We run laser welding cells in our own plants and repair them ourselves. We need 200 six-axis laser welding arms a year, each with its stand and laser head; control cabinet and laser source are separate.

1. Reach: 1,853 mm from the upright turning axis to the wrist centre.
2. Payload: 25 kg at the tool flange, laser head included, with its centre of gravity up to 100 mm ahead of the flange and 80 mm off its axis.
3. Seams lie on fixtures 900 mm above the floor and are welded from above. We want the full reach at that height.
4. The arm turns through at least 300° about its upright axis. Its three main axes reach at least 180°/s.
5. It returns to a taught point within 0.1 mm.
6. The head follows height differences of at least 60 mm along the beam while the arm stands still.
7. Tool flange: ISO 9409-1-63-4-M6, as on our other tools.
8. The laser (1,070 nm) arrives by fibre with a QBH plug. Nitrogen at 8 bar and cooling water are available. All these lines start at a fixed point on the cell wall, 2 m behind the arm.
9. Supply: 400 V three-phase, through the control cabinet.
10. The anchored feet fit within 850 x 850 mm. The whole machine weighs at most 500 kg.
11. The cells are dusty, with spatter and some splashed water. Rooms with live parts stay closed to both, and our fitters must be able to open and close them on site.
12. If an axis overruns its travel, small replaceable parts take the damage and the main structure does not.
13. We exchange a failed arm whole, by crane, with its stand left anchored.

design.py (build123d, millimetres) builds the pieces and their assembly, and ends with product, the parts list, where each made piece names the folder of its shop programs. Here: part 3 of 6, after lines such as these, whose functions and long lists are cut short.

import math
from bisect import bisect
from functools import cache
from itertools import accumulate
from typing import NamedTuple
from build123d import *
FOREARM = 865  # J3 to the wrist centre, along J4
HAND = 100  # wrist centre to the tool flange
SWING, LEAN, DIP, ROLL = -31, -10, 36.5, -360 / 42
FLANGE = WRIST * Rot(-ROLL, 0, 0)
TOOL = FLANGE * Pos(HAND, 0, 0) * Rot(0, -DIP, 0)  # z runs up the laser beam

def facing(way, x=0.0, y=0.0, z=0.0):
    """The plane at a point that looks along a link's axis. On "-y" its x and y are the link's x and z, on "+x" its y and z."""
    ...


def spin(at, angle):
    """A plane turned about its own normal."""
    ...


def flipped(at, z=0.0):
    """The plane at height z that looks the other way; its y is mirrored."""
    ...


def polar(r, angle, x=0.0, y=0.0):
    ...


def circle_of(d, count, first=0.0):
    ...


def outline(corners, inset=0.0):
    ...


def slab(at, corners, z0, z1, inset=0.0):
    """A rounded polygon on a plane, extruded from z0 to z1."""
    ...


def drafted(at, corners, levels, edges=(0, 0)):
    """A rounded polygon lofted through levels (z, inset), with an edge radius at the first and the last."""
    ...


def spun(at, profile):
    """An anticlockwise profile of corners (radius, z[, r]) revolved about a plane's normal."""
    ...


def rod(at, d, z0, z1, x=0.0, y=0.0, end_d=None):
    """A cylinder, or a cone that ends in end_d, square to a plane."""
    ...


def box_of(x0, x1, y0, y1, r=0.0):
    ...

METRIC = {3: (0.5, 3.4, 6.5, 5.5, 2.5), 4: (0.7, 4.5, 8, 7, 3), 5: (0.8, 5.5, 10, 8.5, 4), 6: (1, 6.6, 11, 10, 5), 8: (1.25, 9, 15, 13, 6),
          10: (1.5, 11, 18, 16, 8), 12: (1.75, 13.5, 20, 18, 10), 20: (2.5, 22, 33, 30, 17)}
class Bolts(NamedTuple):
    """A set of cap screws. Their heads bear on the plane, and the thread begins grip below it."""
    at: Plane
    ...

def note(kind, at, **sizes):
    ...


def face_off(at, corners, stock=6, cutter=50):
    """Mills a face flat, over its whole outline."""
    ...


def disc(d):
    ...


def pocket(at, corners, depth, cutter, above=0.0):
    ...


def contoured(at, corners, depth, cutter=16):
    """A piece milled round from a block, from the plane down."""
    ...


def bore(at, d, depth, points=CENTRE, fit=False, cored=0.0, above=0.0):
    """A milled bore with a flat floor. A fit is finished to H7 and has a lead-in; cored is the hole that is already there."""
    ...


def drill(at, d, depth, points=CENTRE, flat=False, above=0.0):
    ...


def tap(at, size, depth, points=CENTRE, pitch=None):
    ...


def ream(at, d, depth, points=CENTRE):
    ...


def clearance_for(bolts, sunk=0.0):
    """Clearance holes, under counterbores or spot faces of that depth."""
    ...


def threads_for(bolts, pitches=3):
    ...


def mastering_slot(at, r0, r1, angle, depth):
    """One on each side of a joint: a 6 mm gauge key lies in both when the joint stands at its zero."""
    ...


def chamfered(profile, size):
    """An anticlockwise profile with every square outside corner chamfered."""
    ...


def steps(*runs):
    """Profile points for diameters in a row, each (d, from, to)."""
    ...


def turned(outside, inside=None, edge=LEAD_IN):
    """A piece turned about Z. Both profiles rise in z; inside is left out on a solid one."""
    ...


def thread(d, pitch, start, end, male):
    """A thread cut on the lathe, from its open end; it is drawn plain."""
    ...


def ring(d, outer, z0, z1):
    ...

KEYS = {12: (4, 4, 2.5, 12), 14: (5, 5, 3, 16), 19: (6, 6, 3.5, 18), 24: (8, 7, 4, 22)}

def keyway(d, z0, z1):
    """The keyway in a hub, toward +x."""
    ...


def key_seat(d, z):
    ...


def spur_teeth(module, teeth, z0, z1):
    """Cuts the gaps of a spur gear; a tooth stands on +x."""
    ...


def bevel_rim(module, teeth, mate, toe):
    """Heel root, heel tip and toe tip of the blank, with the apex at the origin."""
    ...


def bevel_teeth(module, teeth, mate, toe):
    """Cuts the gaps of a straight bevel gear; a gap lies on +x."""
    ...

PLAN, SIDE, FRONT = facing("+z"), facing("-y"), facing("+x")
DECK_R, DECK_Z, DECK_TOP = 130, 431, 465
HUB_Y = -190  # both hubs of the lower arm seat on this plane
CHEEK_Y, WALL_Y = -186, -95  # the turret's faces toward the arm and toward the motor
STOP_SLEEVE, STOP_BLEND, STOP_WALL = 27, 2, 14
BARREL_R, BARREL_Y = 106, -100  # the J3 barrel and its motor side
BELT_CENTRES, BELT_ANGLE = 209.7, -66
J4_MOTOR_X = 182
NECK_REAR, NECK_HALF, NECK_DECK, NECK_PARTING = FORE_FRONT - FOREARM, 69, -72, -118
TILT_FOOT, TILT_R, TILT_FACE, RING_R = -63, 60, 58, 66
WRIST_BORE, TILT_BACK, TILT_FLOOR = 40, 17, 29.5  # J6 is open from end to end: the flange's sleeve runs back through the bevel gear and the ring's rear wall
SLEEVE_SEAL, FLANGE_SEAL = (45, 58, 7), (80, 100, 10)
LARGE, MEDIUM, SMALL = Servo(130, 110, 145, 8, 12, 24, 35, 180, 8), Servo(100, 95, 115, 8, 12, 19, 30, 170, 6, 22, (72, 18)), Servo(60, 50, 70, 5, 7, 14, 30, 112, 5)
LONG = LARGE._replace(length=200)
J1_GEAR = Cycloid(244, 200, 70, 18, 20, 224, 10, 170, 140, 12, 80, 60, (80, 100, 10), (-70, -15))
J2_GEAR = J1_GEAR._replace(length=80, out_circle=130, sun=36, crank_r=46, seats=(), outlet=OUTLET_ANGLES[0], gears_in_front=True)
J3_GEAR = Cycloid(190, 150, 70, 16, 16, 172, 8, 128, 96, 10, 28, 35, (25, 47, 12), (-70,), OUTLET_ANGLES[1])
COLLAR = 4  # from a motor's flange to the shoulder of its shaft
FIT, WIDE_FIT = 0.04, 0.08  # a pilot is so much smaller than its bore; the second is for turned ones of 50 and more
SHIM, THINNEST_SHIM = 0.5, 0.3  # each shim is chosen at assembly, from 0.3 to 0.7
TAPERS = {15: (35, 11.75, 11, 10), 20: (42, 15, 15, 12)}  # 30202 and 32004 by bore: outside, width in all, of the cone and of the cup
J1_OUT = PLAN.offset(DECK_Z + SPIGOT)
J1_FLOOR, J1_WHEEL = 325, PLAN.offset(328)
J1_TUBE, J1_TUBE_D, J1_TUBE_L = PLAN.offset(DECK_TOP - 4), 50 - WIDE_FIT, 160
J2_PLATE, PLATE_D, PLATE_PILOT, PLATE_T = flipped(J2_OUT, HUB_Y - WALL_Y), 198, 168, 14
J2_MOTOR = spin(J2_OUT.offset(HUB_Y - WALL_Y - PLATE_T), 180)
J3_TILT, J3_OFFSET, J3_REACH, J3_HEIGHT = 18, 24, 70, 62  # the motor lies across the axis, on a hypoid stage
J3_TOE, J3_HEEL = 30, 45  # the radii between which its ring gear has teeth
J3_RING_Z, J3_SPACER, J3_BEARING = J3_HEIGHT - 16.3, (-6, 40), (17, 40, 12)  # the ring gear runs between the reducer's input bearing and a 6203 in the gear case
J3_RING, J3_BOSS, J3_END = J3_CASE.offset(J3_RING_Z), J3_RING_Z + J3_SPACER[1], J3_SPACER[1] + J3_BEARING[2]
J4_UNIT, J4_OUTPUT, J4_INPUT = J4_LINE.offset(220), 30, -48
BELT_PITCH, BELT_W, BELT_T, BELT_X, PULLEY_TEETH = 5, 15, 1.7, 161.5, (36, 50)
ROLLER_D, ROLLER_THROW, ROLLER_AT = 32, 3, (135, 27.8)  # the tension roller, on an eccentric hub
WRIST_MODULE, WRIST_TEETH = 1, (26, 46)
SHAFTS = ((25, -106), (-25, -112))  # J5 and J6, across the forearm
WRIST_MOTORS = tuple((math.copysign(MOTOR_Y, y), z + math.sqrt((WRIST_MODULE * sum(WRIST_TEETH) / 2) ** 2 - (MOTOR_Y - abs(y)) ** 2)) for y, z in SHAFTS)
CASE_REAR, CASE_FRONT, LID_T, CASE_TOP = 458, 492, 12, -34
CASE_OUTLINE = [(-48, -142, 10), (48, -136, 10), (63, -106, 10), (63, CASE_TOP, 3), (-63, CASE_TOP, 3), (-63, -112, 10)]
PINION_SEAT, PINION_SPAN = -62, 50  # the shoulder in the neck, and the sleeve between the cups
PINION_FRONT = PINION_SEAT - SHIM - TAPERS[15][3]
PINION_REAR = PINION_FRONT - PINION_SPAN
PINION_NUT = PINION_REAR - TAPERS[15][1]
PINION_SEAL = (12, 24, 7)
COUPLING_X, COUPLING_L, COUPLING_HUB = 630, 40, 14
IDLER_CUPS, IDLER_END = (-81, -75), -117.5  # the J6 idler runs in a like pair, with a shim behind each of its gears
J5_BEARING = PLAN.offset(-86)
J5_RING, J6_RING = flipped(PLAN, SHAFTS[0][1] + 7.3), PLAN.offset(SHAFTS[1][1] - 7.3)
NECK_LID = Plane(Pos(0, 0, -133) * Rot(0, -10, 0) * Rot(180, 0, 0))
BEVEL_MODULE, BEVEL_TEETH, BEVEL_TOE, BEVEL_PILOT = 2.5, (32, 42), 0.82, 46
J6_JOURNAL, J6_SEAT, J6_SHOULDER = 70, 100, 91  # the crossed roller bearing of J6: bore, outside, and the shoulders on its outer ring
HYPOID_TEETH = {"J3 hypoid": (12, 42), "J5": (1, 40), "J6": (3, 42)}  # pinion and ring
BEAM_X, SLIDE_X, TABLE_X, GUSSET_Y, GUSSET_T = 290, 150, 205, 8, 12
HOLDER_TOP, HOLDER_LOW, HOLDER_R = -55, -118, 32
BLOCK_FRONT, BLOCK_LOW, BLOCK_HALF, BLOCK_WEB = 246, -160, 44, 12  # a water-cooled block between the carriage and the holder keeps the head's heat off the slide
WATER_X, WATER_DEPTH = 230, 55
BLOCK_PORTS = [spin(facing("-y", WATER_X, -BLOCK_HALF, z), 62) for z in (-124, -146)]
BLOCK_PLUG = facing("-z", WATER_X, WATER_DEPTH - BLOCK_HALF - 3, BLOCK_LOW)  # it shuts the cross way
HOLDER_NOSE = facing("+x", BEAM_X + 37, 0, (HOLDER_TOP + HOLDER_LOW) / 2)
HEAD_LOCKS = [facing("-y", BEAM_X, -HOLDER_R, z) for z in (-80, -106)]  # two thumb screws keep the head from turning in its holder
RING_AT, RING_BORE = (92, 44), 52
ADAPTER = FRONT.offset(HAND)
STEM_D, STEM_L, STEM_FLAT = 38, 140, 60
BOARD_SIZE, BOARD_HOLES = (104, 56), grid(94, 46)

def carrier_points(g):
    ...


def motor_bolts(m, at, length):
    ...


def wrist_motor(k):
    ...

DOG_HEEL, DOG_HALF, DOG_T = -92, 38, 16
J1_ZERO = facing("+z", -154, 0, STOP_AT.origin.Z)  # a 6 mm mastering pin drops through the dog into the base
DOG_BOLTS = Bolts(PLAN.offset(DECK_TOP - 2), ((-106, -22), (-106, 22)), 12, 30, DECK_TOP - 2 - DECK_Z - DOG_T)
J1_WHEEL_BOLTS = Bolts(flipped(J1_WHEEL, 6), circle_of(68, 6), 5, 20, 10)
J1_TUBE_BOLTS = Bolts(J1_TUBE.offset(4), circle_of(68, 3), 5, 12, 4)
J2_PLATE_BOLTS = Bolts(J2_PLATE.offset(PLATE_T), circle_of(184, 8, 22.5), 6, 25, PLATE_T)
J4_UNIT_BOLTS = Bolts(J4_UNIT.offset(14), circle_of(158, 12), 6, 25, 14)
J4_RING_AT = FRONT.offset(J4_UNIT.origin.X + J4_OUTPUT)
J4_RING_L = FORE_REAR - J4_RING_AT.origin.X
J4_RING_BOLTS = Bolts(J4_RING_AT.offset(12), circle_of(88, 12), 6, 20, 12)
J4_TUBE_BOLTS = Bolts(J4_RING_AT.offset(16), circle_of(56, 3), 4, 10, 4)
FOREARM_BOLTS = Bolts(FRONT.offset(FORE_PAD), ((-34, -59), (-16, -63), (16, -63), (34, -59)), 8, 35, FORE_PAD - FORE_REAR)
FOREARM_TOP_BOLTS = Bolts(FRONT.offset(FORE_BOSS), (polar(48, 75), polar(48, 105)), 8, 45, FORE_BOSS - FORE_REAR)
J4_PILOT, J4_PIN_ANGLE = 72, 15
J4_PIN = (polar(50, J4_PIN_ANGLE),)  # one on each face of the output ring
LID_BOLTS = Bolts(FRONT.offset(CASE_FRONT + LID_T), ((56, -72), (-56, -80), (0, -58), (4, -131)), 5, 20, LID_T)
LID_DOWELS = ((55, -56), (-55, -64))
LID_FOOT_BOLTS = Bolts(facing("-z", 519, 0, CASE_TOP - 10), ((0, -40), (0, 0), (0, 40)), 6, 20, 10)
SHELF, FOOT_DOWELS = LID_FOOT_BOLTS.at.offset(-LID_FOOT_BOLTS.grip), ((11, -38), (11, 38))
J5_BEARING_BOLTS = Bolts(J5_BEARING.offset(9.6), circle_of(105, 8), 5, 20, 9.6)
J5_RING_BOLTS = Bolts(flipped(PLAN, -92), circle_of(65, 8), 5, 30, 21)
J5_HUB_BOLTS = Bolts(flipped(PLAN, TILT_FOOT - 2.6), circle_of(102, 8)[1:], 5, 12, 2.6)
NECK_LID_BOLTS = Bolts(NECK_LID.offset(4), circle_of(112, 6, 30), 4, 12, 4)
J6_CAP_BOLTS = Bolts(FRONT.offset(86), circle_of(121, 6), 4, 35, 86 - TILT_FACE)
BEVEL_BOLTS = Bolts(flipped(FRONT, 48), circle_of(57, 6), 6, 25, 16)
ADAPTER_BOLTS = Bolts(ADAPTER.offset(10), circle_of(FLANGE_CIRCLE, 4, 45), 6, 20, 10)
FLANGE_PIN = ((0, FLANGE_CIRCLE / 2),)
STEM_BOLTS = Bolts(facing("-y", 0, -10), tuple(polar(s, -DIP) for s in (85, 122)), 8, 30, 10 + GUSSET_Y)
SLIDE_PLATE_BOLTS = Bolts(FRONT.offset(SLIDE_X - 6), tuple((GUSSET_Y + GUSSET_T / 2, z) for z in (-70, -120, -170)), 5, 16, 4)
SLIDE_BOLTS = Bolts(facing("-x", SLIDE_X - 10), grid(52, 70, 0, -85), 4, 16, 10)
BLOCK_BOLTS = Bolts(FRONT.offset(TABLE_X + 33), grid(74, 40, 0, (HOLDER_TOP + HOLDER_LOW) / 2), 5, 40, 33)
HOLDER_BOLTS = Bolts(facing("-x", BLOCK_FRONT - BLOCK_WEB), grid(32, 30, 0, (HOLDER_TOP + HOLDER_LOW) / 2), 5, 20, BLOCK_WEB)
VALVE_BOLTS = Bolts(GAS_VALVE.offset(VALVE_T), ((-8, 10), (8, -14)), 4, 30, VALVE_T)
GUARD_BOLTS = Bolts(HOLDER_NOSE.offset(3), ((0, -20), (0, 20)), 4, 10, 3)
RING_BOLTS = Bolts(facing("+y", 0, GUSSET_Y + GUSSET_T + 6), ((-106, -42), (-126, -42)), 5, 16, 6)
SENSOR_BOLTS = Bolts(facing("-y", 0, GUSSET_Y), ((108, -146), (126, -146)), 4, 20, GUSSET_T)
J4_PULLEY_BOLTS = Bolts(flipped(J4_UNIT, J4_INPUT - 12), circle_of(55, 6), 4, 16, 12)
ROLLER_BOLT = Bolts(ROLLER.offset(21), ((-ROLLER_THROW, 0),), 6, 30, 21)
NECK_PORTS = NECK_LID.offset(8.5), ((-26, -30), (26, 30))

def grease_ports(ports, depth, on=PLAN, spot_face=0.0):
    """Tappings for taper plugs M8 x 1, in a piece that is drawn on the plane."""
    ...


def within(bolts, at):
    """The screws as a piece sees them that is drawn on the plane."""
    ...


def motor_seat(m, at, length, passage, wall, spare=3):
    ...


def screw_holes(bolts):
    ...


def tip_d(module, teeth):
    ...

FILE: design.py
def make_j1_stop_dog():
    """Let into the underside of the turret's deck, whose pocket takes the blow."""
    top = PLAN.offset(DECK_Z + DOG_T)
    half = [(DOG_HEEL, DOG_HALF, 11), (-131, DOG_HALF, 6), (-145, 9, 11), (-169, 9, 3)]
    with BuildPart() as part:
        contoured(top, [*half, *[(x, -y, r) for x, y, r in half[::-1]]], DOG_T)
        threads_for(DOG_BOLTS)
        ream(top, 6, DOG_T + 1, [(J1_ZERO.origin.X, 0)])
    return part.part


def make_j3_spacer():
    with BuildPart() as part:
        turned(steps((24, *J3_SPACER)), steps((J3_BEARING[0] + 0.2, *J3_SPACER)))
    return part.part


def make_j1_guard_tube():
    """Its lower end is the hardened and ground track of the shaft seal."""
    with BuildPart() as part:
        turned(steps((J1_TUBE_D, -J1_TUBE_L, 0), (79, 0, 4)), steps((43, -J1_TUBE_L, 4)), 1)
        clearance_for(within(J1_TUBE_BOLTS, J1_TUBE))
    return part.part


def make_j2_motor_flange():
    with BuildPart() as part:
        turned(steps((PLATE_PILOT - 0.1, -3, 0), (PLATE_D, 0, PLATE_T)), steps((PLATE_PILOT - 8, -3, 0), (46, 0, PLATE_T - 4), (LONG.pilot, PLATE_T - 4, PLATE_T)))
        clearance_for(within(J2_PLATE_BOLTS, J2_PLATE))
        threads_for(within(motor_bolts(LONG, J2_MOTOR, 25), J2_PLATE))
    return part.part


def make_j4_output_ring():
    end = J4_RING_L
    with BuildPart() as part:
        turned(steps((J4_PILOT - WIDE_FIT, -3, 0), (116, 0, 23), (178, 23, 40), (160, 40, end), (74 - WIDE_FIT, end, end + 3)), steps((62, -3, 0), (42, 0, 12), (66, 12, end + 3)))
        mastering_slot(PLAN.offset(40), 85, 94, 0, 17.5)
        ream(PLAN.offset(end), 6, end + 1, J4_PIN)
        drill(flipped(PLAN, 23), 20, 13, mirrored([polar(70, angle) for angle in range(-40, 221, 20)]))  # they lighten the rim
        clearance_for(within(J4_RING_BOLTS, J4_RING_AT), sunk=end - 12)
        for bolts in (FOREARM_BOLTS, FOREARM_TOP_BOLTS):
            threads_for(within(bolts, J4_RING_AT))
        tap(flipped(PLAN), J4_TUBE_BOLTS.size, 13.5, mirrored(J4_TUBE_BOLTS.points))
    return part.part


def make_j4_guard_tube():
    with BuildPart() as part:
        turned(steps((41.9, -116, 0), (64, 0, 4)), steps((35, -116, 4)))
        clearance_for(within(J4_TUBE_BOLTS, J4_RING_AT.offset(12)))
    return part.part


def mirrored(points):
    return [(x, -y) for x, y in points]


def make_wrist_gear_case():
    front = FRONT.offset(CASE_FRONT)
    with BuildPart() as part:
        contoured(front, CASE_OUTLINE, CASE_FRONT - CASE_REAR)
        bore(front, 53, 17, SHAFTS)
        bore(front.offset(-17), 28, 8.1, SHAFTS, fit=True)
        drill(front.offset(-25.1), 20, 10, SHAFTS, flat=True)
        threads_for(LID_BOLTS)
        ream(front, 5, 9, LID_DOWELS)
        for k in (0, 1):
            motor_seat(SMALL, wrist_motor(k), 16, 31, CASE_FRONT - CASE_REAR + 0.5)
    return part.part


CLIP_POST = 25  # a standoff lifts the clip onto the axis of J4
CLIP_AT = facing("+z", CASE_FRONT + LID_T / 2, 0, CASE_TOP + CLIP_POST)
CLIP_BOLT = Bolts(CLIP_AT.offset(2), ((0, 15),), 5, 10, 2)


def make_wrist_gear_lid():
    back, end = flipped(FRONT, CASE_FRONT), 536
    with BuildPart() as part:
        contoured(back, [(y, -z, r) for y, z, r in CASE_OUTLINE[::-1]], end - CASE_FRONT)
        bore(back, 28, 9.1, mirrored(SHAFTS), fit=True)
        drill(back.offset(-9.1), 22, 4, mirrored(SHAFTS), flat=True)
        drill(back, 22, 6, mirrored(WRIST_MOTORS), flat=True)
        ream(back, 5, LID_T + 1, mirrored(LID_DOWELS))
        drill(back, 5.5, LID_T + 1, mirrored(LID_BOLTS.points))
        face_off(FRONT.offset(CASE_FRONT + LID_T), box_of(-78, 78, -156, CASE_TOP - 10, 11), stock=end - CASE_FRONT - LID_T, cutter=20)
        notch = [(CASE_FRONT + LID_T, 55, 6), (end + 8, 47, 6), (end + 8, 72, 6), (CASE_FRONT + LID_T, 72, 6)]
        for corners in (notch, [(x, -y, r) for x, y, r in notch[::-1]]):
            pocket(PLAN.offset(CASE_TOP), corners, 10.5, 10)
        clearance_for(LID_FOOT_BOLTS._replace(at=flipped(SHELF)))
        ream(flipped(SHELF), 5, 11, FOOT_DOWELS)
        tap(CLIP_AT.offset(-CLIP_POST), CLIP_BOLT.size, 10.5, CLIP_BOLT.points)
    return part.part


def make_wrist_gear():
    with BuildPart() as part:
        turned(steps((22, 0, 1), (tip_d(WRIST_MODULE, WRIST_TEETH[1]), 1, 12), (22, 12, 16)), steps((12.01, 0, 16)), 0.3)
        keyway(12, 0, 16)
        spur_teeth(WRIST_MODULE, WRIST_TEETH[1], 1, 12)
    return part.part


SHAFT_START = CASE_FRONT - 24.5
SHAFT_L = COUPLING_X + COUPLING_HUB - SHAFT_START


def hexagon(across):
    return circle_of(across / math.cos(math.radians(30)), 6)


def make_wrist_drive_shaft():
    with BuildPart() as part:
        turned(steps((12, 0, 33.5), (16, 33.5, SHAFT_L - COUPLING_HUB - 2), (12, SHAFT_L - COUPLING_HUB - 2, SHAFT_L)))
        tap(flipped(PLAN), 5, 12)
        key_seat(12, 16.5)
    return part.part


def make_bearing_sleeve():
    with BuildPart() as part:
        turned(steps((TAPERS[15][0] - 0.2, 0, PINION_SPAN)), steps((28, 0, PINION_SPAN)))
    return part.part


def make_seal_sleeve():
    """It presses on the rear cup, and carries the pinion's shaft seal."""
    length, (_, seat, width) = PINION_REAR - TAPERS[15][3] - NECK_REAR - SHIM, PINION_SEAL
    with BuildPart() as part:
        turned(steps((TAPERS[15][0] - FIT, 0, length)), steps((seat, 0, width + 0.3), (20, width + 0.3, 12), (31, 12, length)))
    return part.part


def make_j5_hub():
    top = TILT_FOOT + 2
    with BuildPart() as part:
        turned(steps((55, -95, -71), (76, -71, -70), (115, -70, TILT_FOOT), (88 - WIDE_FIT, TILT_FOOT, top)),
               steps((TAPERS[20][0], -95, IDLER_CUPS[0]), (36, *IDLER_CUPS), (TAPERS[20][0], IDLER_CUPS[1], top)))
        clearance_for(J5_HUB_BOLTS, sunk=4.4)
        threads_for(J5_RING_BOLTS)
    return part.part


def make_neck_cover():
    with BuildPart() as part:
        turned([(63, 0), (63, 7), (61, 8.5)], [(46, 0), (46, 3), (0, 3), (0, 8.5)])
        clearance_for(within(NECK_LID_BOLTS, NECK_LID), sunk=4.5)
        grease_ports(NECK_PORTS, 8, NECK_LID)
    return part.part


NIP = 0.2  # left open between the pieces on both sides of a bearing ring, so that their screws squeeze the ring


def make_j6_housing():
    top = 79 - NIP
    with BuildPart() as part:
        turned(steps((110 - WIDE_FIT, TILT_FACE - 3, TILT_FACE), (2 * RING_R, TILT_FACE, top)), steps((J6_SHOULDER, TILT_FACE - 3, 64), (J6_SEAT, 64, top)))
        drill(PLAN.offset(top), 4.5, 22, J6_CAP_BOLTS.points)
    return part.part


def make_j6_seal_cap():
    with BuildPart() as part:
        turned([*steps((J6_SEAT - WIDE_FIT, 77, 79), (2 * RING_R, 79, 90)), (RING_R - 2, 92)], steps((J6_SHOULDER, 77, 81.7), (FLANGE_SEAL[1], 81.7, 92)))
        clearance_for(within(J6_CAP_BOLTS, FRONT), sunk=6)
        mastering_slot(PLAN.offset(92), 54, 70, 90, 3)  # its gauge stands on the flange's pin hole
    return part.part

def make_tool_flange():
    """ISO 9409-1-63-4-M6, with its centring bore run right through. Its sleeve keeps the grease out of the bore."""
    shoulder = 64 + SHIM - THINNEST_SHIM + NIP  # the bevel gear stays off it on any shim, and clamps the bearing
    with BuildPart() as part:
        turned(steps((SLEEVE_SEAL[0], TILT_BACK + 1, 50), (BEVEL_PILOT - FIT, 50, shoulder), (J6_JOURNAL, shoulder, 77), (FLANGE_SEAL[0], 77, HAND)), steps((WRIST_BORE, TILT_BACK + 1, HAND)))
        threads_for(within(ADAPTER_BOLTS, FRONT))
        ream(PLAN.offset(HAND), 6, 9, FLANGE_PIN)
        threads_for(within(BEVEL_BOLTS, FRONT))
    return part.part


# ---------------------------------------------------------------- tool: adapter, slide mount and laser head
def make_tool_adapter():
    with BuildPart() as part:
        turned(steps((WRIST_BORE - FIT, -5, 0), (98, 0, 10), (STEM_D, 10, STEM_L)))
        drill(flipped(PLAN, -5), 25, STEM_FLAT - 10)  # it lightens the stem
        drill(flipped(PLAN), 6.6, 10.5, ADAPTER_BOLTS.points)
        ream(flipped(PLAN), 6, 10.5, mirrored(FLANGE_PIN))
        face_off(facing("+x", GUSSET_Y), box_of(-32, 32, STEM_FLAT, STEM_L + 12, 11), stock=STEM_D / 2 - GUSSET_Y, cutter=20)
        clearance_for(within(STEM_BOLTS.on(FLANGE.inverse() * TOOL), ADAPTER), sunk=9)
    return part.part


def make_tool_gusset():
    face, edge = facing("-y", 0, GUSSET_Y), SLIDE_X - 10
    heel = [polar(side, 90 - DIP, *polar(STEM_FLAT + 1, -DIP)) for side in (19, -24)]
    with BuildPart() as part:
        contoured(face, [(*heel[0], 3), (*heel[1], 3), (120, -185, 4), (edge, -185, 1), (edge, -28, 1)], GUSSET_T)
        bore(face, 26, GUSSET_T + 0.5, [(105, -118)])
        drill(face, 15, GUSSET_T + 0.5, [(74, -88)], flat=True)
        threads_for(STEM_BOLTS)
        clearance_for(SENSOR_BOLTS)
        threads_for(RING_BOLTS, pitches=6)
        threads_for(SLIDE_PLATE_BOLTS)
    return part.part


def make_slide_plate():
    face = FRONT.offset(SLIDE_X)
    with BuildPart() as part:
        contoured(face, box_of(-33, 33, -185, -35, 3), 10)
        pocket(face, box_of(-20, 6, -180, -40, 9), 7, 16)  # it lightens the plate under the slide
        clearance_for(SLIDE_PLATE_BOLTS, sunk=6)
        drill(face, 4.5, 10.5, SLIDE_BOLTS.points)
    return part.part


def make_cable_ring():
    x, z = RING_AT
    with BuildPart() as part:
        add(slab(PLAN, [(96, -52, 6), (135, -52, 6), (x + 50, z + 50, 48), (x - 50, z + 50, 49), (x - 50, z - 34, 49), (96, -20, 16)], 0, 6))
        with Locations(RING_AT):
            Hole(RING_BORE / 2)
        with Locations(*[(-x, z) for x, z in RING_BOLTS.points]):
            Hole(3)
    return part.part


def make_cooling_block():
    front, middle = FRONT.offset(BLOCK_FRONT), (HOLDER_TOP + HOLDER_LOW) / 2
    with BuildPart() as part:
        contoured(front, box_of(-BLOCK_HALF, BLOCK_HALF, BLOCK_LOW, HOLDER_TOP, 3), BLOCK_FRONT - TABLE_X)
        clearance_for(BLOCK_BOLTS, sunk=BLOCK_FRONT - BLOCK_BOLTS.at.origin.X)
        # Pockets in its back take the holder's screws, and lighten it round the water ways
        back, foot = facing("-x", TABLE_X, 0, middle), facing("-x", TABLE_X, 0, BLOCK_LOW)
        for outline in (box_of(-27, 27, -26, 26, 9), box_of(-40, 40, -12, 12, 9)):
            pocket(back, outline, BLOCK_FRONT - TABLE_X - BLOCK_WEB, 16)
        pocket(foot, box_of(-40, 40, 4, 44, 9), WATER_X - TABLE_X - 7, 16)
        pocket(foot, box_of(-40, -17, 4, 44, 9), BLOCK_FRONT - TABLE_X - 4, 16)
        clearance_for(HOLDER_BOLTS)
        for port in BLOCK_PORTS:
            drill(port, 5, WATER_DEPTH)
            tap(port, 6, 9)
        drill(BLOCK_PLUG, 5, BLOCK_PORTS[0].origin.Z - BLOCK_LOW + 3)
        tap(BLOCK_PLUG, 8, 10, pitch=1)
    return part.part


def make_head_holder():
    top = PLAN.offset(HOLDER_TOP)
    half = [(BLOCK_FRONT, HOLDER_R, 2), (BEAM_X + 18, HOLDER_R, 32), (HOLDER_NOSE.origin.X, 10, 2)]
    with BuildPart() as part:
        contoured(top, [*[(x, -y, r) for x, y, r in half], *half[::-1]], HOLDER_TOP - HOLDER_LOW, cutter=20)
        bore(top, 50, HOLDER_TOP - HOLDER_LOW + 0.5, [(BEAM_X, 0)], fit=True)
        pocket(facing("-x", BLOCK_FRONT, 0, HOLDER_NOSE.origin.Z), box_of(-9, 9, -27, 27, 6), 14, 10)  # it lightens the holder
        threads_for(HOLDER_BOLTS)
        threads_for(VALVE_BOLTS, pitches=2)
        threads_for(GUARD_BOLTS, pitches=2)
        for lock in HEAD_LOCKS:
            tap(lock, 5, 9)
    return part.part


def make_head_guard():
    """The plate on the holder's nose, which takes a knock ahead of the collimator."""
    with BuildPart() as part:
        add(slab(PLAN, box_of(-18, 18, -29, 42, 4), 0, GUARD_BOLTS.grip))
        screw_holes(GUARD_BOLTS)
    return part.part


LENS_D, BEAM_D, HEAD_THREAD = 30, 26, (36, 1.5)
O_RING = 1.6  # a cord of 2, squeezed by a fifth, presses each lens and the window on its seat
COLLIMATOR_TOP, COLLIMATOR_LENS, FOCUS_LENS, WINDOW, FOCUS_END, CONE_END, NOZZLE_SEAT, NOZZLE_TIP = -44, -81.2, -148, -184, -205, -318, -325, -340
# The focus ring slides the keyed tube with the fibre socket 2 in or out without turning it, which moves the focus 14 each way. The key is a set screw, and locks the tube.
FOCUS_THREAD, SOCKET_THREAD, TUBE_D = (46, 1.5), (28, 1.5), 38
COLLIMATOR_NECK, RING_LIP, SOCKET_SEAT = -31, -25, -21
FOCUS_KEY, KEY_DEPTH = facing("-y", 0, -29, (COLLIMATOR_TOP + HOLDER_TOP) / 2), 12
# Four set screws shift the focusing lens 0.75 each way, to centre the beam in the nozzle.
CELL_D, CELL_SEAT, RETAINER = 33, FOCUS_LENS - 2, (COLLIMATOR_TOP - 20, COLLIMATOR_TOP - 14)
CENTRING = [Plane(Rot(0, 0, a) * facing("+x", 30, 0, FOCUS_LENS + 3).location) for a in (0, 90, 180, 270)]


def make_collimator():
    top, low, nose = COLLIMATOR_TOP, HOLDER_LOW, FOCUS_LENS + 6 + O_RING
    with BuildPart() as part:
        turned(steps((LENS_D - 0.1, nose, low - 12), (36, low - 12, low - 3.8), (33, low - 3.8, low + 0.2), (50 - WIDE_FIT, low + 0.2, HOLDER_TOP), (58, HOLDER_TOP, top),
                     (43, top, top + 4), (FOCUS_THREAD[0], top + 4, COLLIMATOR_NECK)),
               steps((BEAM_D, nose, COLLIMATOR_LENS), (LENS_D + 0.1, COLLIMATOR_LENS, top - 26), (34.5, top - 26, top - 22), (36, top - 22, RETAINER[1]),
                     (TUBE_D, RETAINER[1], COLLIMATOR_NECK)), 0.3)
        thread(*HEAD_THREAD, low - 12, low - 3.8, male=True)
        thread(*HEAD_THREAD, RETAINER[1], top - 22, male=False)
        thread(*FOCUS_THREAD, COLLIMATOR_NECK, top + 4, male=True)
        tap(FOCUS_KEY, 4, KEY_DEPTH)
    return part.part


def make_focus_tube():
    (d, pitch), shoulder = SOCKET_THREAD, RING_LIP - 0.1
    with BuildPart() as part:
        turned(steps((TUBE_D - FIT, HOLDER_TOP, shoulder), (33, shoulder, SOCKET_SEAT)), steps((d - pitch, HOLDER_TOP, SOCKET_SEAT - 13), (d, SOCKET_SEAT - 13, SOCKET_SEAT)), 0.3)
        thread(d, pitch, SOCKET_SEAT, SOCKET_SEAT - 13, male=False)
        pocket(FOCUS_KEY.offset(2 - KEY_DEPTH), box_of(-2.05, 2.05, -4.05, 4.05, 2.05), 2, 3)  # the key's slot ends the travel
    return part.part


def make_focus_ring():
    """Its lip turns between the tube's shoulder and the fibre socket."""
    (d, pitch), low = FOCUS_THREAD, COLLIMATOR_TOP + 3
    with BuildPart() as part:
        turned(steps((54, low, SOCKET_SEAT)), steps((d, low, RING_LIP - 3.5), (d - pitch, RING_LIP - 3.5, RING_LIP), (33.4, RING_LIP, SOCKET_SEAT)), 0.3)
        thread(d, pitch, low, RING_LIP - 3.5, male=False)
        note("knurl", Plane.XY, d=54, start=low, end=SOCKET_SEAT - 6)
    return part.part


def make_focus_body():
    top, low = HOLDER_LOW, FOCUS_END
    with BuildPart() as part:
        turned([(28, low), (31, low + 4), (31, top - 30), (30, top - 30), (30, top)],
               steps((36, low, low + 15), (34.5, low + 15, low + 19), (LENS_D + 0.1, low + 19, WINDOW + 3), (BEAM_D, WINDOW + 3, CELL_SEAT),
                     (34.5, CELL_SEAT, top - 15), (36, top - 15, top)), 0.3)
        thread(*HEAD_THREAD, low, low + 15, male=False)
        thread(*HEAD_THREAD, top, top - 15, male=False)
        for side in CENTRING:
            tap(side, 4, 14.5)
    return part.part


def make_lens_cell():
    with BuildPart() as part:
        turned(steps((CELL_D, CELL_SEAT, FOCUS_LENS + 7)), steps((BEAM_D, CELL_SEAT, FOCUS_LENS), (LENS_D + 0.1, FOCUS_LENS, FOCUS_LENS + 7)))
    return part.part


GAS_PORT = facing("-y", 0, -26, FOCUS_END - 13)


def make_sensor_cone():
    """Aluminium keeps the head light; its nickel coat sheds spatter and conducts as the nozzle's screen."""
    top = FOCUS_END
    with BuildPart() as part:
        turned([(9.5, CONE_END), (17, top - 34), (27, top - 26), (27, top), *steps((33, top, top + 4), (36, top + 4, top + 12), (LENS_D - 0.1, top + 12, WINDOW - O_RING))], edge=0.3)
        drill(PLAN.offset(WINDOW), 24, 58)
        drill(PLAN.offset(WINDOW), 16, 98)
        drill(flipped(PLAN, CONE_END), 10.5, 38)
        thread(*HEAD_THREAD, top + 12, top + 4, male=True)
        tap(flipped(PLAN, CONE_END), 12, 11, pitch=1.5)
        drill(GAS_PORT, 13, 0, flat=True, above=2)
        tap(GAS_PORT, 6, 16)
    return part.part


def make_nozzle():
    seat = NOZZLE_SEAT
    with BuildPart() as part:
        turned([(1.8, NOZZLE_TIP), (4, seat - 5), *steps((13, seat - 4, seat), (6.4, seat, seat + 2), (8, seat + 2, seat + 6))], edge=0.3)
        drill(PLAN.offset(seat + 6), 4, 14)
        drill(flipped(PLAN, NOZZLE_TIP), 1.5, 8)
        thread(8, 1, seat + 6, seat + 2, male=True)
    return part.part


def make_encoder_board():
    with BuildPart() as part:
        with BuildSketch():
            Rectangle(*BOARD_SIZE)
            with Locations(*BOARD_HOLES):
                Circle(1.6, mode=Mode.SUBTRACT)
        extrude(amount=1.6)
    return part.part


# ---------------------------------------------------------------- bought: standard parts
@cache
def cap_screw(size, length):
    pitch, _, _, head, socket = METRIC[size]
    with BuildPart() as part:
        add(spun(PLAN, [(0, -length), (size / 2 - 0.6 * pitch, -length), (size / 2, 0.6 * pitch - length), (size / 2, 0), (head / 2, 0),
                        (head / 2, 0.9 * size), (0.45 * head, size), (0, size)]))
        add(slab(PLAN, hexagon(socket), 0.45 * size, size), mode=Mode.SUBTRACT)
    return part.part


@cache
def washer(d, outer, thickness):
    return ring(d, outer, 0, thickness)


@cache
def stop_buffer(pin):
    return ring(pin.neck - 0.3, STOP_SLEEVE, STOP_BLEND, pin.proud)


@cache
def nut(size, across, height):
    with BuildPart() as part:
        add(slab(PLAN, hexagon(across), 0, height))
        Hole(size / 2)
    return part.part


@cache
def dowel(d, length):
    return spun(PLAN, chamfered([(0, 0), (d / 2, 0), (d / 2, length), (0, length)], 0.4))


def key(d, z):
    """A parallel key in its seat on +x of a shaft."""
    width, height, depth, length = KEYS[d]
    return slab(facing("+x", d / 2 - depth, 0, z), box_of(-width / 2, width / 2, -length / 2, length / 2, width / 2), 0, height)


@cache
def inner_ring(d, outer, width):
    return ring(d, d + 0.32 * (outer - d), 0, width)


@cache
def outer_ring(d, outer, width):
    shield, inside = outer - 0.32 * (outer - d), d + 0.32 * (outer - d) + 0.1
    return spun(PLAN, [*steps((outer, 0, width), (shield, width, width - 0.3), (inside, width - 0.3, 0.3), (shield, 0.3, 0))])


@cache
def grooved_rings(d, outer, width):  # the balls are drawn as one torus on the inner ring
    """The outer and the inner ring of a deep groove bearing that locates its shaft."""
    groove, balls = (Solid.make_torus((d + outer) / 4, (outer - d) / 8 + play, PLAN.offset(width / 2)) for play in (0.05, 0))
    return outer_ring(d, outer, width) - groove, inner_ring(d, outer, width) + balls


def shaft_seal(d, outer, w):
    """Its rubber jacket is 0.3 over the bore, to DIN 3760."""
    r, room = d / 2, (outer + 0.3 - d) / 2
    case = [(0.93, 0), (1, 0.1), (1, 0.9), (0.93, 1), (0.76, 1), (0.72, 0.95), (0.72, 0.28)]
    lip = [(0.3, 0.28), (0.25, 0.42), (0.3, 0.56), (0.3, 0.76), (0.36, 0.8), (0.36, 0.88), (0.3, 0.95), (0.23, 0.95), (0, 0.72), (0.205, 0.28), (0.22, 0)]
    return spun(PLAN, [*[(r + a * room, b * w) for a, b in case], *[(r + a * w, b * w) for a, b in lip]])


def make_j5_outer_ring():
    with BuildPart() as part:
        add(ring(85.1, 120, 0, 15))
        with Locations(*[(x, y, 15) for x, y in J5_BEARING_BOLTS.points]):
            CounterBoreHole(2.75, 4.75, 5.4)
    return part.part


def make_j5_inner_ring():
    with BuildPart() as part:
        add(ring(55, 85, 0, 15))
        with Locations(*J5_RING_BOLTS.points):
            Hole(2.75)
    return part.part


CROSSED_ROLLER_BEARING_D, CROSSED_ROLLER_BEARING_OD, CROSSED_ROLLER_BEARING_B = J6_JOURNAL, J6_SEAT, 13
CROSSED_ROLLER_BEARING_PITCH, CROSSED_ROLLER_BEARING_ROLLER = 84, 4.9


def make_crossed_roller_bearing_outer_ring():
    p, h, c, r = CROSSED_ROLLER_BEARING_PITCH / 2, CROSSED_ROLLER_BEARING_ROLLER * 0.707, CROSSED_ROLLER_BEARING_B / 2, CROSSED_ROLLER_BEARING_OD / 2
    with BuildPart() as part:
        with BuildSketch(Plane.XZ):
            with BuildLine():  # the V is the rollers' track
                Polyline((p + 0.25, 0), (r, 0), (r, 2 * c), (p + 0.25, 2 * c), (p + 0.25, c + h), (p + 0.25 + h, c), (p + 0.25, c - h), close=True)
            make_face()
        revolve(axis=Axis.Z)
        chamfer(part.edges().filter_by(GeomType.CIRCLE).group_by(SortBy.RADIUS)[-1], CROSSED_ROLLER_BEARING_B * 0.05)
        with BuildSketch(Plane.XZ):  # the seam of the split ring
            with Locations((r, c)):
                Rectangle(0.8, CROSSED_ROLLER_BEARING_B * 0.04)
        revolve(axis=Axis.Z, mode=Mode.SUBTRACT)
    return part.part


def make_crossed_roller_bearing_inner_ring():
    p, h, c, r = CROSSED_ROLLER_BEARING_PITCH / 2, CROSSED_ROLLER_BEARING_ROLLER * 0.707, CROSSED_ROLLER_BEARING_B / 2, CROSSED_ROLLER_BEARING_D / 2
    with BuildPart() as part:
        with BuildSketch(Plane.XZ):
            with BuildLine():  # the row of crossed rollers is drawn as one ridge on this ring
                Polyline((r, 0), (p - 0.25, 0), (p - 0.25, c - h), (p, c - h), (p + h, c), (p, c + h), (p - 0.25, c + h), (p - 0.25, 2 * c), (r, 2 * c), close=True)
            make_face()
        revolve(axis=Axis.Z)
        chamfer(part.edges().filter_by(GeomType.CIRCLE).group_by(SortBy.RADIUS)[0], CROSSED_ROLLER_BEARING_B * 0.05)
    return part.part


@cache
def sealing_cap(d, width):
    """A rubber-covered steel cup that shuts a bore; like a shaft seal it is 0.3 over."""
    return spun(PLAN, [(0, 0), (0, -2), (d / 2 - 2, -2), (d / 2 - 2, -width), (d / 2 - 0.6, -width), (d / 2 + 0.15, 1 - width), (d / 2 + 0.15, -1), (d / 2 - 0.6, 0)])


def taper_race(d, z):
    od, _, _, cup = TAPERS[d]
    return od / 2 - 1.6 - (cup - z) * math.tan(math.radians(13))


@cache
def taper_cup(d):
    """The outer ring of a taper roller bearing, with its back on z = 0."""
    od, _, _, cup = TAPERS[d]
    return spun(PLAN, [(taper_race(d, 0), 0), (od / 2, 0, 0.6), (od / 2, cup), (taper_race(d, cup), cup)])


@cache
def taper_cone(d):  # its row of rollers is drawn as one cone
    _, width, cone, cup = TAPERS[d]
    front = width - cone
    rollers = [(taper_race(d, z) - 0.04, z) for z in (front + 1, cup - 0.3)]
    return spun(PLAN, [(d / 2, front), *steps((d + 6, front, front + 1)), *rollers, *steps((d + 10, cup, width)), (d / 2, width)])


@cache
def keyed_shim():
    with BuildPart() as part:
        add(ring(MEDIUM.shaft + 0.1, 28, 0, SHIM))
        keyway(MEDIUM.shaft, 0, SHIM)
    return part.part


@cache
def slotted_nut(d, outer, height):
    with BuildPart() as part:
        add(ring(d, outer, 0, height))
        with PolarLocations(outer / 2, 4):
            Box(4, 4, 3 * height, mode=Mode.SUBTRACT)
    return part.part


@cache
def bellows_coupling():
    """A steel bellows between two slit hubs, each drawn shut by its own M4 screw."""
    hub, far = COUPLING_HUB, COUPLING_L - COUPLING_HUB
    folds = [(12.5 + 3 * (k % 2), hub + k * (far - hub) / 8) for k in range(9)]
    with BuildPart() as part:
        add(spun(PLAN, [*steps((32, 0, hub)), *folds, *steps((32, far, COUPLING_L), (12, COUPLING_L, far), (22, far, hub), (12, hub, 0))]))
        for z in (5.5, COUPLING_L - 5.5):
            across = facing("-y", 10.5, 0, z)
            add([slab(PLAN, box_of(0, 17, -0.5, 0.5), z - 5.5, z + 5.5), rod(across, 7.6, 4, 16)], mode=Mode.SUBTRACT)
            add(across.offset(4) * cap_screw(4, 12))
    return part.part


@cache
def socket_plug(d=8, length=8):
    with BuildPart() as part:
        add(spun(PLAN, chamfered([(0, -length), (d / 2, -length), (d / 2, 0), (0, 0)], 0.6)))
        add(slab(PLAN, hexagon(d / 2), -min(d, length) / 2, 0), mode=Mode.SUBTRACT)
    return part.part


@cache
def o_ring():
    with BuildPart() as part:
        Torus((LENS_D + BEAM_D) / 4, (LENS_D - BEAM_D) / 4)
    return part.part


@cache
def thumb_screw():
    """DIN 464, M5 x 8."""
    with BuildPart() as part:
        add(spun(PLAN, chamfered([(0, -8), *steps((5, -8, 0), (10, 0, 7.5), (20, 7.5, 11.5)), (0, 11.5)], 0.5)))
        with Locations((0, 0, 9.5)), PolarLocations(10, 36):
            Box(0.6, 0.6, 4, rotation=(0, 0, 45), mode=Mode.SUBTRACT)
    return part.part


GREASE_NIPPLE_D = 6  # thread, major diameter
GREASE_NIPPLE_DEEP = 5.5  # length of the thread
GREASE_NIPPLE_AF = 7  # hexagon, across flats
GREASE_NIPPLE_BODY = 3  # height of the hexagon
GREASE_NIPPLE_ANGLE = 0  # the head's lean from the thread's axis
GREASE_NIPPLE_Z = 3  # height at which the head's axis leaves the thread's
GREASE_NIPPLE_OUT = 0  # along the head's axis to its foot
GREASE_NIPPLE_HEAD = 6.5  # diameter of the head's bead, which the coupler grips


def make_grease_nipple_nipple():
    lean = math.radians(GREASE_NIPPLE_ANGLE)
    along = (math.sin(lean), 0, math.cos(lean))
    with BuildPart() as nipple:
        Cylinder(GREASE_NIPPLE_D / 2, GREASE_NIPPLE_DEEP, align=(Align.CENTER, Align.CENTER, Align.MAX))
        chamfer(nipple.edges().group_by(Axis.Z)[0], 0.6)
        with BuildSketch():
            RegularPolygon(GREASE_NIPPLE_AF / 2, 6, major_radius=False, rotation=30)  # a flat faces +x
        extrude(amount=GREASE_NIPPLE_BODY)
        with BuildSketch(Plane(origin=(0, 0, GREASE_NIPPLE_Z), x_dir=(along[2], 0, -along[0]), z_dir=(0, -1, 0))):  # half the head
            f = GREASE_NIPPLE_OUT
            Polygon((0, 0), (3, 0), (3, f), (2.45, f + 1.4), (2.45, f + 2.8), (GREASE_NIPPLE_HEAD / 2, f + 3.8), (GREASE_NIPPLE_HEAD / 2, f + 4.9), (1.6, f + 7.5), (0, f + 7.5), align=None)
        revolve(axis=Axis((0, 0, GREASE_NIPPLE_Z), along))
        with Locations(Plane(origin=(0, 0, GREASE_NIPPLE_Z), x_dir=(along[2], 0, -along[0]), z_dir=along).offset(GREASE_NIPPLE_OUT + 7.5)):
            Cylinder(1, 1, mode=Mode.SUBTRACT)
            with Locations((0, 0, -0.9)):
                Sphere(0.9)  # the ball that closes it
        with Locations((0, 0, -GREASE_NIPPLE_DEEP)):
            Cylinder(1.25, GREASE_NIPPLE_DEEP + GREASE_NIPPLE_Z, align=(Align.CENTER, Align.CENTER, Align.MIN), mode=Mode.SUBTRACT)
    return nipple.part


def make_hoist_ring():
    """Its eye turns on its screw into the sling's pull; both are drawn as one."""
    with BuildPart() as part:
        add(spun(PLAN, [(0, -18), (6, -18), (6, 0), (15, 0), (15, 8), (13, 10), (0, 10)]))
        with Locations((0, 0, 27)):
            Torus(20.5, 5.5, rotation=(0, 90, 0))
        add(slab(PLAN, hexagon(8), 4, 14), mode=Mode.SUBTRACT)
    return part.part


def make_eye_bolt():
    with BuildPart() as part:
        add(spun(PLAN, [(0, -20), (6, -20), (6, 0), (15, 0), (15, 3), (8, 10), (0, 10)]))
        with Locations((0, 0, 27)):
            Torus(20.5, 5.5, rotation=(0, 90, 0))
    return part.part


# ---------------------------------------------------------------- bought: servo motors, each a stator, a rotor, a brake and an encoder
BRAKE_AT, ENCODER_AT = 0.62, 0.83  # where they begin, as shares of the length


def motor_section(m):
    half, cut = m.side / 2, m.side - (m.circle - METRIC[m.screw][3] - 3) * math.sqrt(0.5)
    corners = [(half, cut - half), (half, half - cut)]
    return [(x * c - y * s, x * s + y * c, 3) for c, s in ((1, 0), (0, 1), (-1, 0), (0, -1)) for x, y in corners]


# Each motor's plugs, for power and encoder. J3 and J4 stand in the open, and have sealed ones (IP67), angled toward their leads.
PLUGS = {1: ("Mega-Fit 2x3", "Micro-Fit 2x3"), 2: ("Mega-Fit 2x3", "Micro-Fit 2x3"), 3: ("M17 7", "M12 8"), 4: ("M12 power 6", "M12 8"),
         5: ("Mini-Fit 2x3", "Micro-Fit 2x3"), 6: ("Mini-Fit 2x3", "Micro-Fit 2x3")}
MOUTHS = {"Mega-Fit": (box_of(-9.5, 9.5, -6.8, 6.8, 0.5), 11, 2), "Mini-Fit": (box_of(-7.2, 7.2, -5.1, 5.1, 0.5), 9, 2), "Micro-Fit": (box_of(-5.2, 5.2, -3.7, 3.7, 0.5), 6, 2),
          "M17": (disc(9), 10, 4), "M12": (disc(8), 9, 2)}  # outline, depth and wall


def encoder_cap(m):
    """Its radius, and where the motor ends."""
    return (m.cap[0] / 2, -ENCODER_AT * m.length - m.cap[1]) if m.cap else (0.42 * m.side, -m.length)


def motor_socket(m, power):
    rise, z = (8, -m.length * (BRAKE_AT + ENCODER_AT) / 2) if power else (2, max(-0.905 * m.length, encoder_cap(m)[1] + 8))
    return Plane(Rot(0, 0, m.sockets) * facing("+x", m.side / 2 + rise, 0, z).location)


def receptacle(socket, plug, root):
    mouth, depth, wall = MOUTHS[plug.split()[0]]
    add(slab(socket, mouth, -root, 0, inset=-wall))
    add(slab(socket, mouth, -depth, 0), mode=Mode.SUBTRACT)


@cache
def servo_stator(m):
    end = -BRAKE_AT * m.length
    with BuildPart() as part:
        add(slab(PLAN, box_of(-m.side / 2, m.side / 2, -m.side / 2, m.side / 2, m.side / 10), -m.flange, 0))
        add(slab(PLAN, motor_section(m), end, -m.flange))
        add(rod(PLAN, m.pilot - FIT / 2, 0, 3))
        add(rod(PLAN, 0.56 * m.side + 1, end, -m.flange - 4), mode=Mode.SUBTRACT)
        Hole(m.shaft / 2 + 3.03)
        with PolarLocations(m.circle / 2, 4, 45):
            Hole(METRIC[m.screw][1] / 2)
    return part.part


@cache
def servo_rotor(m):
    tail, end, core = encoder_cap(m)[1] + 8, -BRAKE_AT * m.length + 0.3, -m.flange - 4.3
    with BuildPart() as part:
        add(spun(PLAN, [(0, tail), *steps((m.shaft, tail, end), (0.56 * m.side, end, core), (m.shaft + 6, core, COLLAR), (m.shaft, COLLAR, m.shaft_length),
                                                  (m.end_screw, m.shaft_length, m.shaft_length - 2.5 * m.end_screw)), (0, m.shaft_length - 2.5 * m.end_screw)]))
        add(key(m.shaft, (COLLAR + m.shaft_length) / 2))
    return part.part


@cache
def servo_brake(m, axis):
    with BuildPart() as part:
        add(drafted(PLAN, motor_section(m), [(-ENCODER_AT * m.length, 0), (-BRAKE_AT * m.length - 1, 0), (-BRAKE_AT * m.length, 1)]))
        receptacle(motor_socket(m, power=True), PLUGS[axis][0], 10)
        Hole(m.shaft / 2 + 0.03)
    return part.part


@cache
def servo_encoder(m, axis):
    (r, end), top = encoder_cap(m), -ENCODER_AT * m.length
    with BuildPart() as part:
        add(spun(PLAN, [(0, end), (r - 2, end, 4), (r, top), (m.shaft / 2 + 1, top), (m.shaft / 2 + 1, end + 7), (0, end + 7)]))
        receptacle(motor_socket(m, power=False), PLUGS[axis][1], 0.57 * m.side - r + 2)
    return part.part


# ---------------------------------------------------------------- bought: two-stage cycloidal reducers, with their bearings inside
# The crankshafts turn and the discs orbit in the carrier
PINS, DISC_GAP = 30, 1
CRANK_GEAR = (1, 10)  # both faces of the first stage, behind the carrier's front or back


def cycloid_span(g):
    """Between the carrier's two plates: where the discs run."""
    return -0.72 * g.length, -0.28 * g.length


def grease_way(g):
    """The radius at which grease passes the carrier's plates, beside the lobes."""
    return g.carrier / 2 - 6


@cache
def cycloid_case(g):
    seat, (low, high) = -g.lead - g.flange, cycloid_span(g)
    with BuildPart() as part:
        add(spun(PLAN, steps((g.pilot - FIT, -g.length, seat), (g.od, seat, -g.lead), (g.pilot, -g.lead, -4),
                             (g.carrier + 0.1, -4, high), (g.carrier + 8, high, low), (g.carrier + 0.1, low, -g.length))))
        with Locations((0, 0, (low + high) / 2)), PolarLocations(g.carrier / 2 + 4, PINS):
            Cylinder(3, high - low)
        with PolarLocations(g.circle / 2, 12, 15):
            Hole(METRIC[g.screw][1] / 2)
    return part.part


@cache
def cycloid_carrier(g, tapped=False):
    low, high = cycloid_span(g)
    with BuildPart() as part:
        add([ring(g.sun + 8, g.carrier - FIT, z0, z1) for z0, z1 in ((-g.length, low), (high, 0))])
        for z in g.seats:
            add(rod(PLAN, g.bearing[1], z, z + g.bearing[2]), mode=Mode.SUBTRACT)
        add([rod(PLAN, 6, -g.length, low, *polar(-grease_way(g), g.outlet)), rod(PLAN, 6, high, 0, *polar(grease_way(g), g.outlet))], mode=Mode.SUBTRACT)
        add([rod(PLAN, 1.6 * g.out_screw, low, high, *p) for p in carrier_points(g)])
        add([rod(PLAN, g.out_screw, 0, -24, *p) if tapped else rod(PLAN, METRIC[g.out_screw][1], 0, -g.length, *p) for p in carrier_points(g)], mode=Mode.SUBTRACT)
        add([rod(PLAN, g.carrier / 10, -6, -g.length, *p) for p in circle_of(2 * g.crank_r, 3)], mode=Mode.SUBTRACT)
        if g.gears_in_front:
            add([rod(PLAN, 2 * g.crank_r - g.sun + 2, 0, -CRANK_GEAR[1] - 0.5, *p) for p in circle_of(2 * g.crank_r, 3)], mode=Mode.SUBTRACT)
    return part.part


@cache
def cycloid_disc(g):
    """One of the two lobed discs, lying on z = 0."""
    low, high = cycloid_span(g)
    lobes = [(*polar(g.carrier / 2 + (2.5 if k % 2 else -7), 180 * k / (PINS - 1)), g.carrier / 45) for k in range(2 * (PINS - 1))]
    with BuildPart() as part:
        add(slab(PLAN, lobes, 0, (high - low) / 2 - DISC_GAP / 2))
        Hole(g.sun / 2 + 4)
        with Locations(*carrier_points(g)):
            Hole(0.8 * g.out_screw + 0.5)
        with PolarLocations(g.crank_r, 3):
            Hole(g.carrier / 20)
    return part.part


@cache
def cycloid_crank(g):
    """A crankshaft with its first-stage gear, drawn to the pitch circle."""
    gear = 2 * g.crank_r - g.sun - 0.6
    face = 0 if g.gears_in_front else -g.length
    with BuildPart() as part:
        add(rod(PLAN, g.carrier / 10, min(face - CRANK_GEAR[1], -g.length), -6))
        add(rod(PLAN, gear, face - CRANK_GEAR[1], face - CRANK_GEAR[0]))
    return part.part


def make_j1_input_sleeve():
    end = J1_WHEEL.origin.Z + 16 - J1_OUT.origin.Z
    with BuildPart() as part:
        add(ring(54, J1_GEAR.sun, end, -4))
        add(ring(54, J1_GEAR.sun + 5, J1_GEAR.seats[0] + J1_GEAR.bearing[2], J1_GEAR.seats[1]))
        add([rod(PLAN, 5, end, end + 13, *p) for p in J1_WHEEL_BOLTS.points], mode=Mode.SUBTRACT)
    return part.part


def make_j2_input_gear():
    """Drawn on its motor's flange: a keyed hub, a shank, and the teeth on its far end, to their pitch circle."""
    end = WALL_Y + PLATE_T - HUB_Y - CRANK_GEAR[0]
    with BuildPart() as part:
        turned(steps((42, COLLAR, 44), (30, 44, end - 12), (J2_GEAR.sun, end - 12, end)), steps((LONG.shaft + 0.01, COLLAR, 37), (9, 37, 46), (15, 46, end)))
        keyway(LONG.shaft, COLLAR, 37)
    return part.part


def make_j3_input_shaft():
    """Drawn on the face of its ring gear."""
    back, end = HUB_Y + J3_GEAR.length - BARREL_Y - J3_RING_Z, J3_END - 0.5
    journal, _, width = J3_GEAR.bearing
    with BuildPart() as part:
        add(spun(PLAN, [(0, back - width), *steps((journal, back - width, back), (J3_GEAR.sun, back, -30 - SHIM), (19, -30 - SHIM, -6.5), (J3_BEARING[0], -6.5, end), (6, end, end - 16)), (0, end - 16)]))
        add(key(19, -18))
    return part.part


# ---------------------------------------------------------------- bought: lapped hypoid sets, drawn to their pitch surfaces
def hypoid_gaps(r0, r1, teeth, depth):
    with PolarLocations((r0 + r1) / 2, teeth):
        Box(1.7 * (r1 - r0), 2 * r0 / teeth, 2 * depth, rotation=(0, 0, 35), mode=Mode.SUBTRACT)


def hypoid_head(d, starts, z0, z1, twist):
    lobes = [(*polar(d / 2 - 0.11 * d * (k % 2), 180 * k / starts), 0.5) for k in range(2 * starts)]
    profile = outline(lobes) if starts > 1 else Wire.make_circle(0.445 * d, Plane((0.055 * d, 0, 0)))
    return Solid.extrude_linear_with_rotation(Plane.XY.offset(z0) * Face(profile), (0, 0, z0), (0, 0, z1 - z0), twist)


def make_j3_ring_gear():
    with BuildPart() as part:
        add(spun(PLAN, [(9.5, -30), (18, -30), (18, -14), (J3_HEEL, -14), (J3_HEEL, 0), (J3_TOE, 0), (J3_TOE, -6), (9.5, -6)]))
        keyway(19, -30, -6)
        hypoid_gaps(J3_TOE, J3_HEEL, HYPOID_TEETH["J3 hypoid"][1], 3)
    return part.part


def make_j3_hypoid_pinion():
    """Its teeth stand beyond the motor's shaft, ahead of the keyed hub."""
    heel, toe = (J3_REACH - round(math.sqrt(r ** 2 - J3_OFFSET ** 2)) for r in (J3_HEEL, J3_TOE))
    with BuildPart() as part:
        add(spun(PLAN, [(0, COLLAR + SHIM), *steps((35, COLLAR + SHIM, 28.5), (31, 30, heel)), (0, heel)]))
        add(hypoid_head(32.5, HYPOID_TEETH["J3 hypoid"][0], heel, toe, 50))
        add(spun(PLAN, [(0, 0), *steps((MEDIUM.shaft + 0.01, 0, 30.5), (6.6, 30.5, 36), (11, 36, toe + 1)), (0, toe + 1)]), mode=Mode.SUBTRACT)
        keyway(MEDIUM.shaft, COLLAR, 27)
    return part.part


def make_j5_ring_gear():
    """Its back is ground at assembly, to set the backlash."""
    back = J5_RING.origin.Z - J5_BEARING.origin.Z
    with BuildPart() as part:
        add(spun(PLAN, [(27.51, back), (39, back), (39, back + 1), (47, back + 1), (47, 0), (38, 0), (38, back + 6), (27.51, back + 6)]))
        with Locations(*J5_RING_BOLTS.points):
            Hole(2.75)
        hypoid_gaps(38, 47, HYPOID_TEETH["J5"][1], 2)
    return part.part


def idler_spline(z0, z1):
    """ISO 14, 6 x 16 x 20, a tight fit on its flanks."""
    return rod(PLAN, 16, z0, z1) + [slab(spin(PLAN, a), box_of(-11, 11, -2, 2), z0, z1) & rod(PLAN, 20, z0, z1) for a in (0, 60, 120)]


def make_j6_ring_gear():
    top, seat = IDLER_CUPS[0] - TAPERS[20][1] - SHIM - J6_RING.origin.Z, IDLER_END - 0.5 - J6_RING.origin.Z
    with BuildPart() as part:
        add(spun(PLAN, [(14, -7.5), (42, -7.5), (42, 0), (33, 0), (33, -3), (18, -3), (18, top - 3), (14, top), (0, top), (0, seat), (14, seat)]))
        add(idler_spline(seat, top), mode=Mode.SUBTRACT)
        hypoid_gaps(33, 42, HYPOID_TEETH["J6"][1], 2)
    return part.part


def wrist_hypoid_pinion(joint, tip, twist):
    """Drawn along the forearm, from the wrist centre. Its tail is the ground track of the seal."""
    tail, seat = COUPLING_X + COUPLING_L - COUPLING_HUB - FOREARM, PINION_FRONT + TAPERS[15][1]
    with BuildPart() as part:
        add(spun(PLAN, [(0, tail), (5, tail), *steps((12, tail + 2, PINION_NUT - 8), (15, PINION_NUT - 8, seat), (20, seat, seat + 2.5), (14, seat + 2.5, tip - 12)), (0, tip - 12)]))
        add(hypoid_head(14.6, HYPOID_TEETH[joint][0], tip - 12, tip, twist))
    return part.part


# ---------------------------------------------------------------- bought: the ground bevel set of J6, from the maker of the hypoid sets; shimmed to 0.02 of backlash
def make_bevel_pinion():
    root, heel, toe = bevel_rim(BEVEL_MODULE, *BEVEL_TEETH, BEVEL_TOE)
    low, back = IDLER_CUPS[0] - TAPERS[20][1] + 1, IDLER_CUPS[1] + TAPERS[20][1] + SHIM
    with BuildPart() as part:
        add(spun(PLAN, [(0, low), *steps((20, low, back)), (root[0], back), root, heel, toe, (0, toe[1])]))
        add(idler_spline(IDLER_END, low))
        add(rod(PLAN, 6, IDLER_END, IDLER_END + 16), mode=Mode.SUBTRACT)
        bevel_teeth(BEVEL_MODULE, *BEVEL_TEETH, BEVEL_TOE)
    return part.part

def make_bevel_gear():
    root, heel, toe = bevel_rim(BEVEL_MODULE, *BEVEL_TEETH[::-1], BEVEL_TOE)
    with BuildPart() as part:
        turned([*steps((65.8, -64, SHIM - 64), (78, SHIM - 64, -50)), (root[0], -50), root, heel, toe], steps((BEVEL_PILOT, -64, -48), (68, -48, toe[1])))
        clearance_for(within(BEVEL_BOLTS, flipped(FRONT)))
        bevel_teeth(BEVEL_MODULE, *BEVEL_TEETH[::-1], BEVEL_TOE)
    return part.part


# ---------------------------------------------------------------- bought: hollow strain wave unit, size 40, and its belt
def make_j4_reducer_housing():
    with BuildPart() as part:
        add(spun(PLAN, chamfered(steps((140, -40, 0), (175, 0, 14), (140, 14, J4_OUTPUT - 1), (118.9, J4_OUTPUT - 1, 2), (55.9, 2, -40)), 0.5)))
        with Locations(*J4_UNIT_BOLTS.points):
            Hole(3.3)
    return part.part


def make_j4_reducer_output():
    with BuildPart() as part:
        add(ring(55.9, 118, 2.3, J4_OUTPUT))
        add([rod(PLAN, J4_PILOT, J4_OUTPUT - 4, J4_OUTPUT), rod(PLAN, 6, J4_OUTPUT - 9, J4_OUTPUT, *J4_PIN[0])], mode=Mode.SUBTRACT)
        with Locations(*[(x, y, J4_OUTPUT) for x, y in J4_RING_BOLTS.points]):
            Hole(3, 9)
    return part.part


def make_j4_wave_generator():
    with BuildPart() as part:
        add(spun(PLAN, steps((64, J4_INPUT, -40.4), (55, -40.4, J4_OUTPUT - 1), (46, J4_OUTPUT - 1, J4_INPUT))))
        add([rod(PLAN, 4, J4_INPUT, J4_INPUT + 4.5, *p) for p in J4_PULLEY_BOLTS.points], mode=Mode.SUBTRACT)
    return part.part


def pulley_d(teeth):
    return teeth * BELT_PITCH / math.pi - 1.14


def pulley_rim(teeth, z):
    """HTD 5M teeth about the belt's middle at z, and one flange: the two pulleys face each other, so they guide the belt from both sides."""
    d, half = pulley_d(teeth), BELT_W / 2 + 1
    add(spun(PLAN, [(0, z - half - 1.5), *steps((d, z - half - 1.5, z + half), (d + 5, z + half, z + half + 1.5)), (0, z + half + 1.5)]))
    with Locations((0, 0, z - 1)), PolarLocations(d / 2 - 0.6, teeth):
        Cylinder(1.6, 2 * half + 2, mode=Mode.SUBTRACT)


def make_j4_motor_pulley():
    with BuildPart() as part:
        pulley_rim(PULLEY_TEETH[0], J4_MOTOR_X - BELT_X)
        add(rod(PLAN, 30, COLLAR, 12))
        Hole(SMALL.shaft / 2 + 0.005)
        keyway(SMALL.shaft, COLLAR, 31)
    return part.part


def make_j4_reducer_pulley():
    with BuildPart() as part:
        pulley_rim(PULLEY_TEETH[1], BELT_X - J4_UNIT.origin.X)
        add(spun(PLAN, [(0, J4_INPUT - 2), *steps((74, J4_INPUT - 2, J4_INPUT + 4), (64.02, J4_INPUT + 4, J4_INPUT)), (0, J4_INPUT)]))
        Hole(22.5)
        clearance_for(within(J4_PULLEY_BOLTS, J4_UNIT), sunk=10)
    return part.part


def make_j4_belt():
    """It lies on both pulleys and under the tension roller; drawn as its back, without teeth."""
    small, large = (pulley_d(teeth) / 2 for teeth in PULLEY_TEETH)
    wheels = [((0, 0), large), ((BELT_CENTRES, 0), small), (ROLLER_AT, -ROLLER_D / 2 - BELT_T - 0.02)]
    leaves = [math.degrees(math.atan2(q[1] - p[1], q[0] - p[0]) - math.acos((r - s) / math.dist(p, q))) for (p, r), (q, s) in zip(wheels, [*wheels[1:], wheels[0]])]

    def loop(grow):
        arcs = [[polar(r + grow, turn, *p) for turn in (leaves[k - 1], middle, leaves[k])] for k, ((p, r), middle) in enumerate(zip(wheels, (180, 0, 90)))]
        return Wire([edge for arc, following in zip(arcs, [*arcs[1:], arcs[0]]) for edge in (Edge.make_three_point_arc(*arc), Edge.make_line(arc[2], following[0]))])

    with BuildPart() as part:
        extrude(Face(loop(BELT_T), [loop(0.02)]), amount=BELT_W / 2, both=True)
    return part.part


def make_tension_roller_hub():
    with BuildPart() as part:
        add(spun(PLAN, [(0, 0), *steps((22, 0, 3.9), (20, 3.9, 17.1)), (0, 17.1)]))
        add(slab(PLAN, hexagon(22), 17.1, ROLLER_BOLT.grip))
        with Locations(*ROLLER_BOLT.points):
            Hole(3.1)
    return part.part
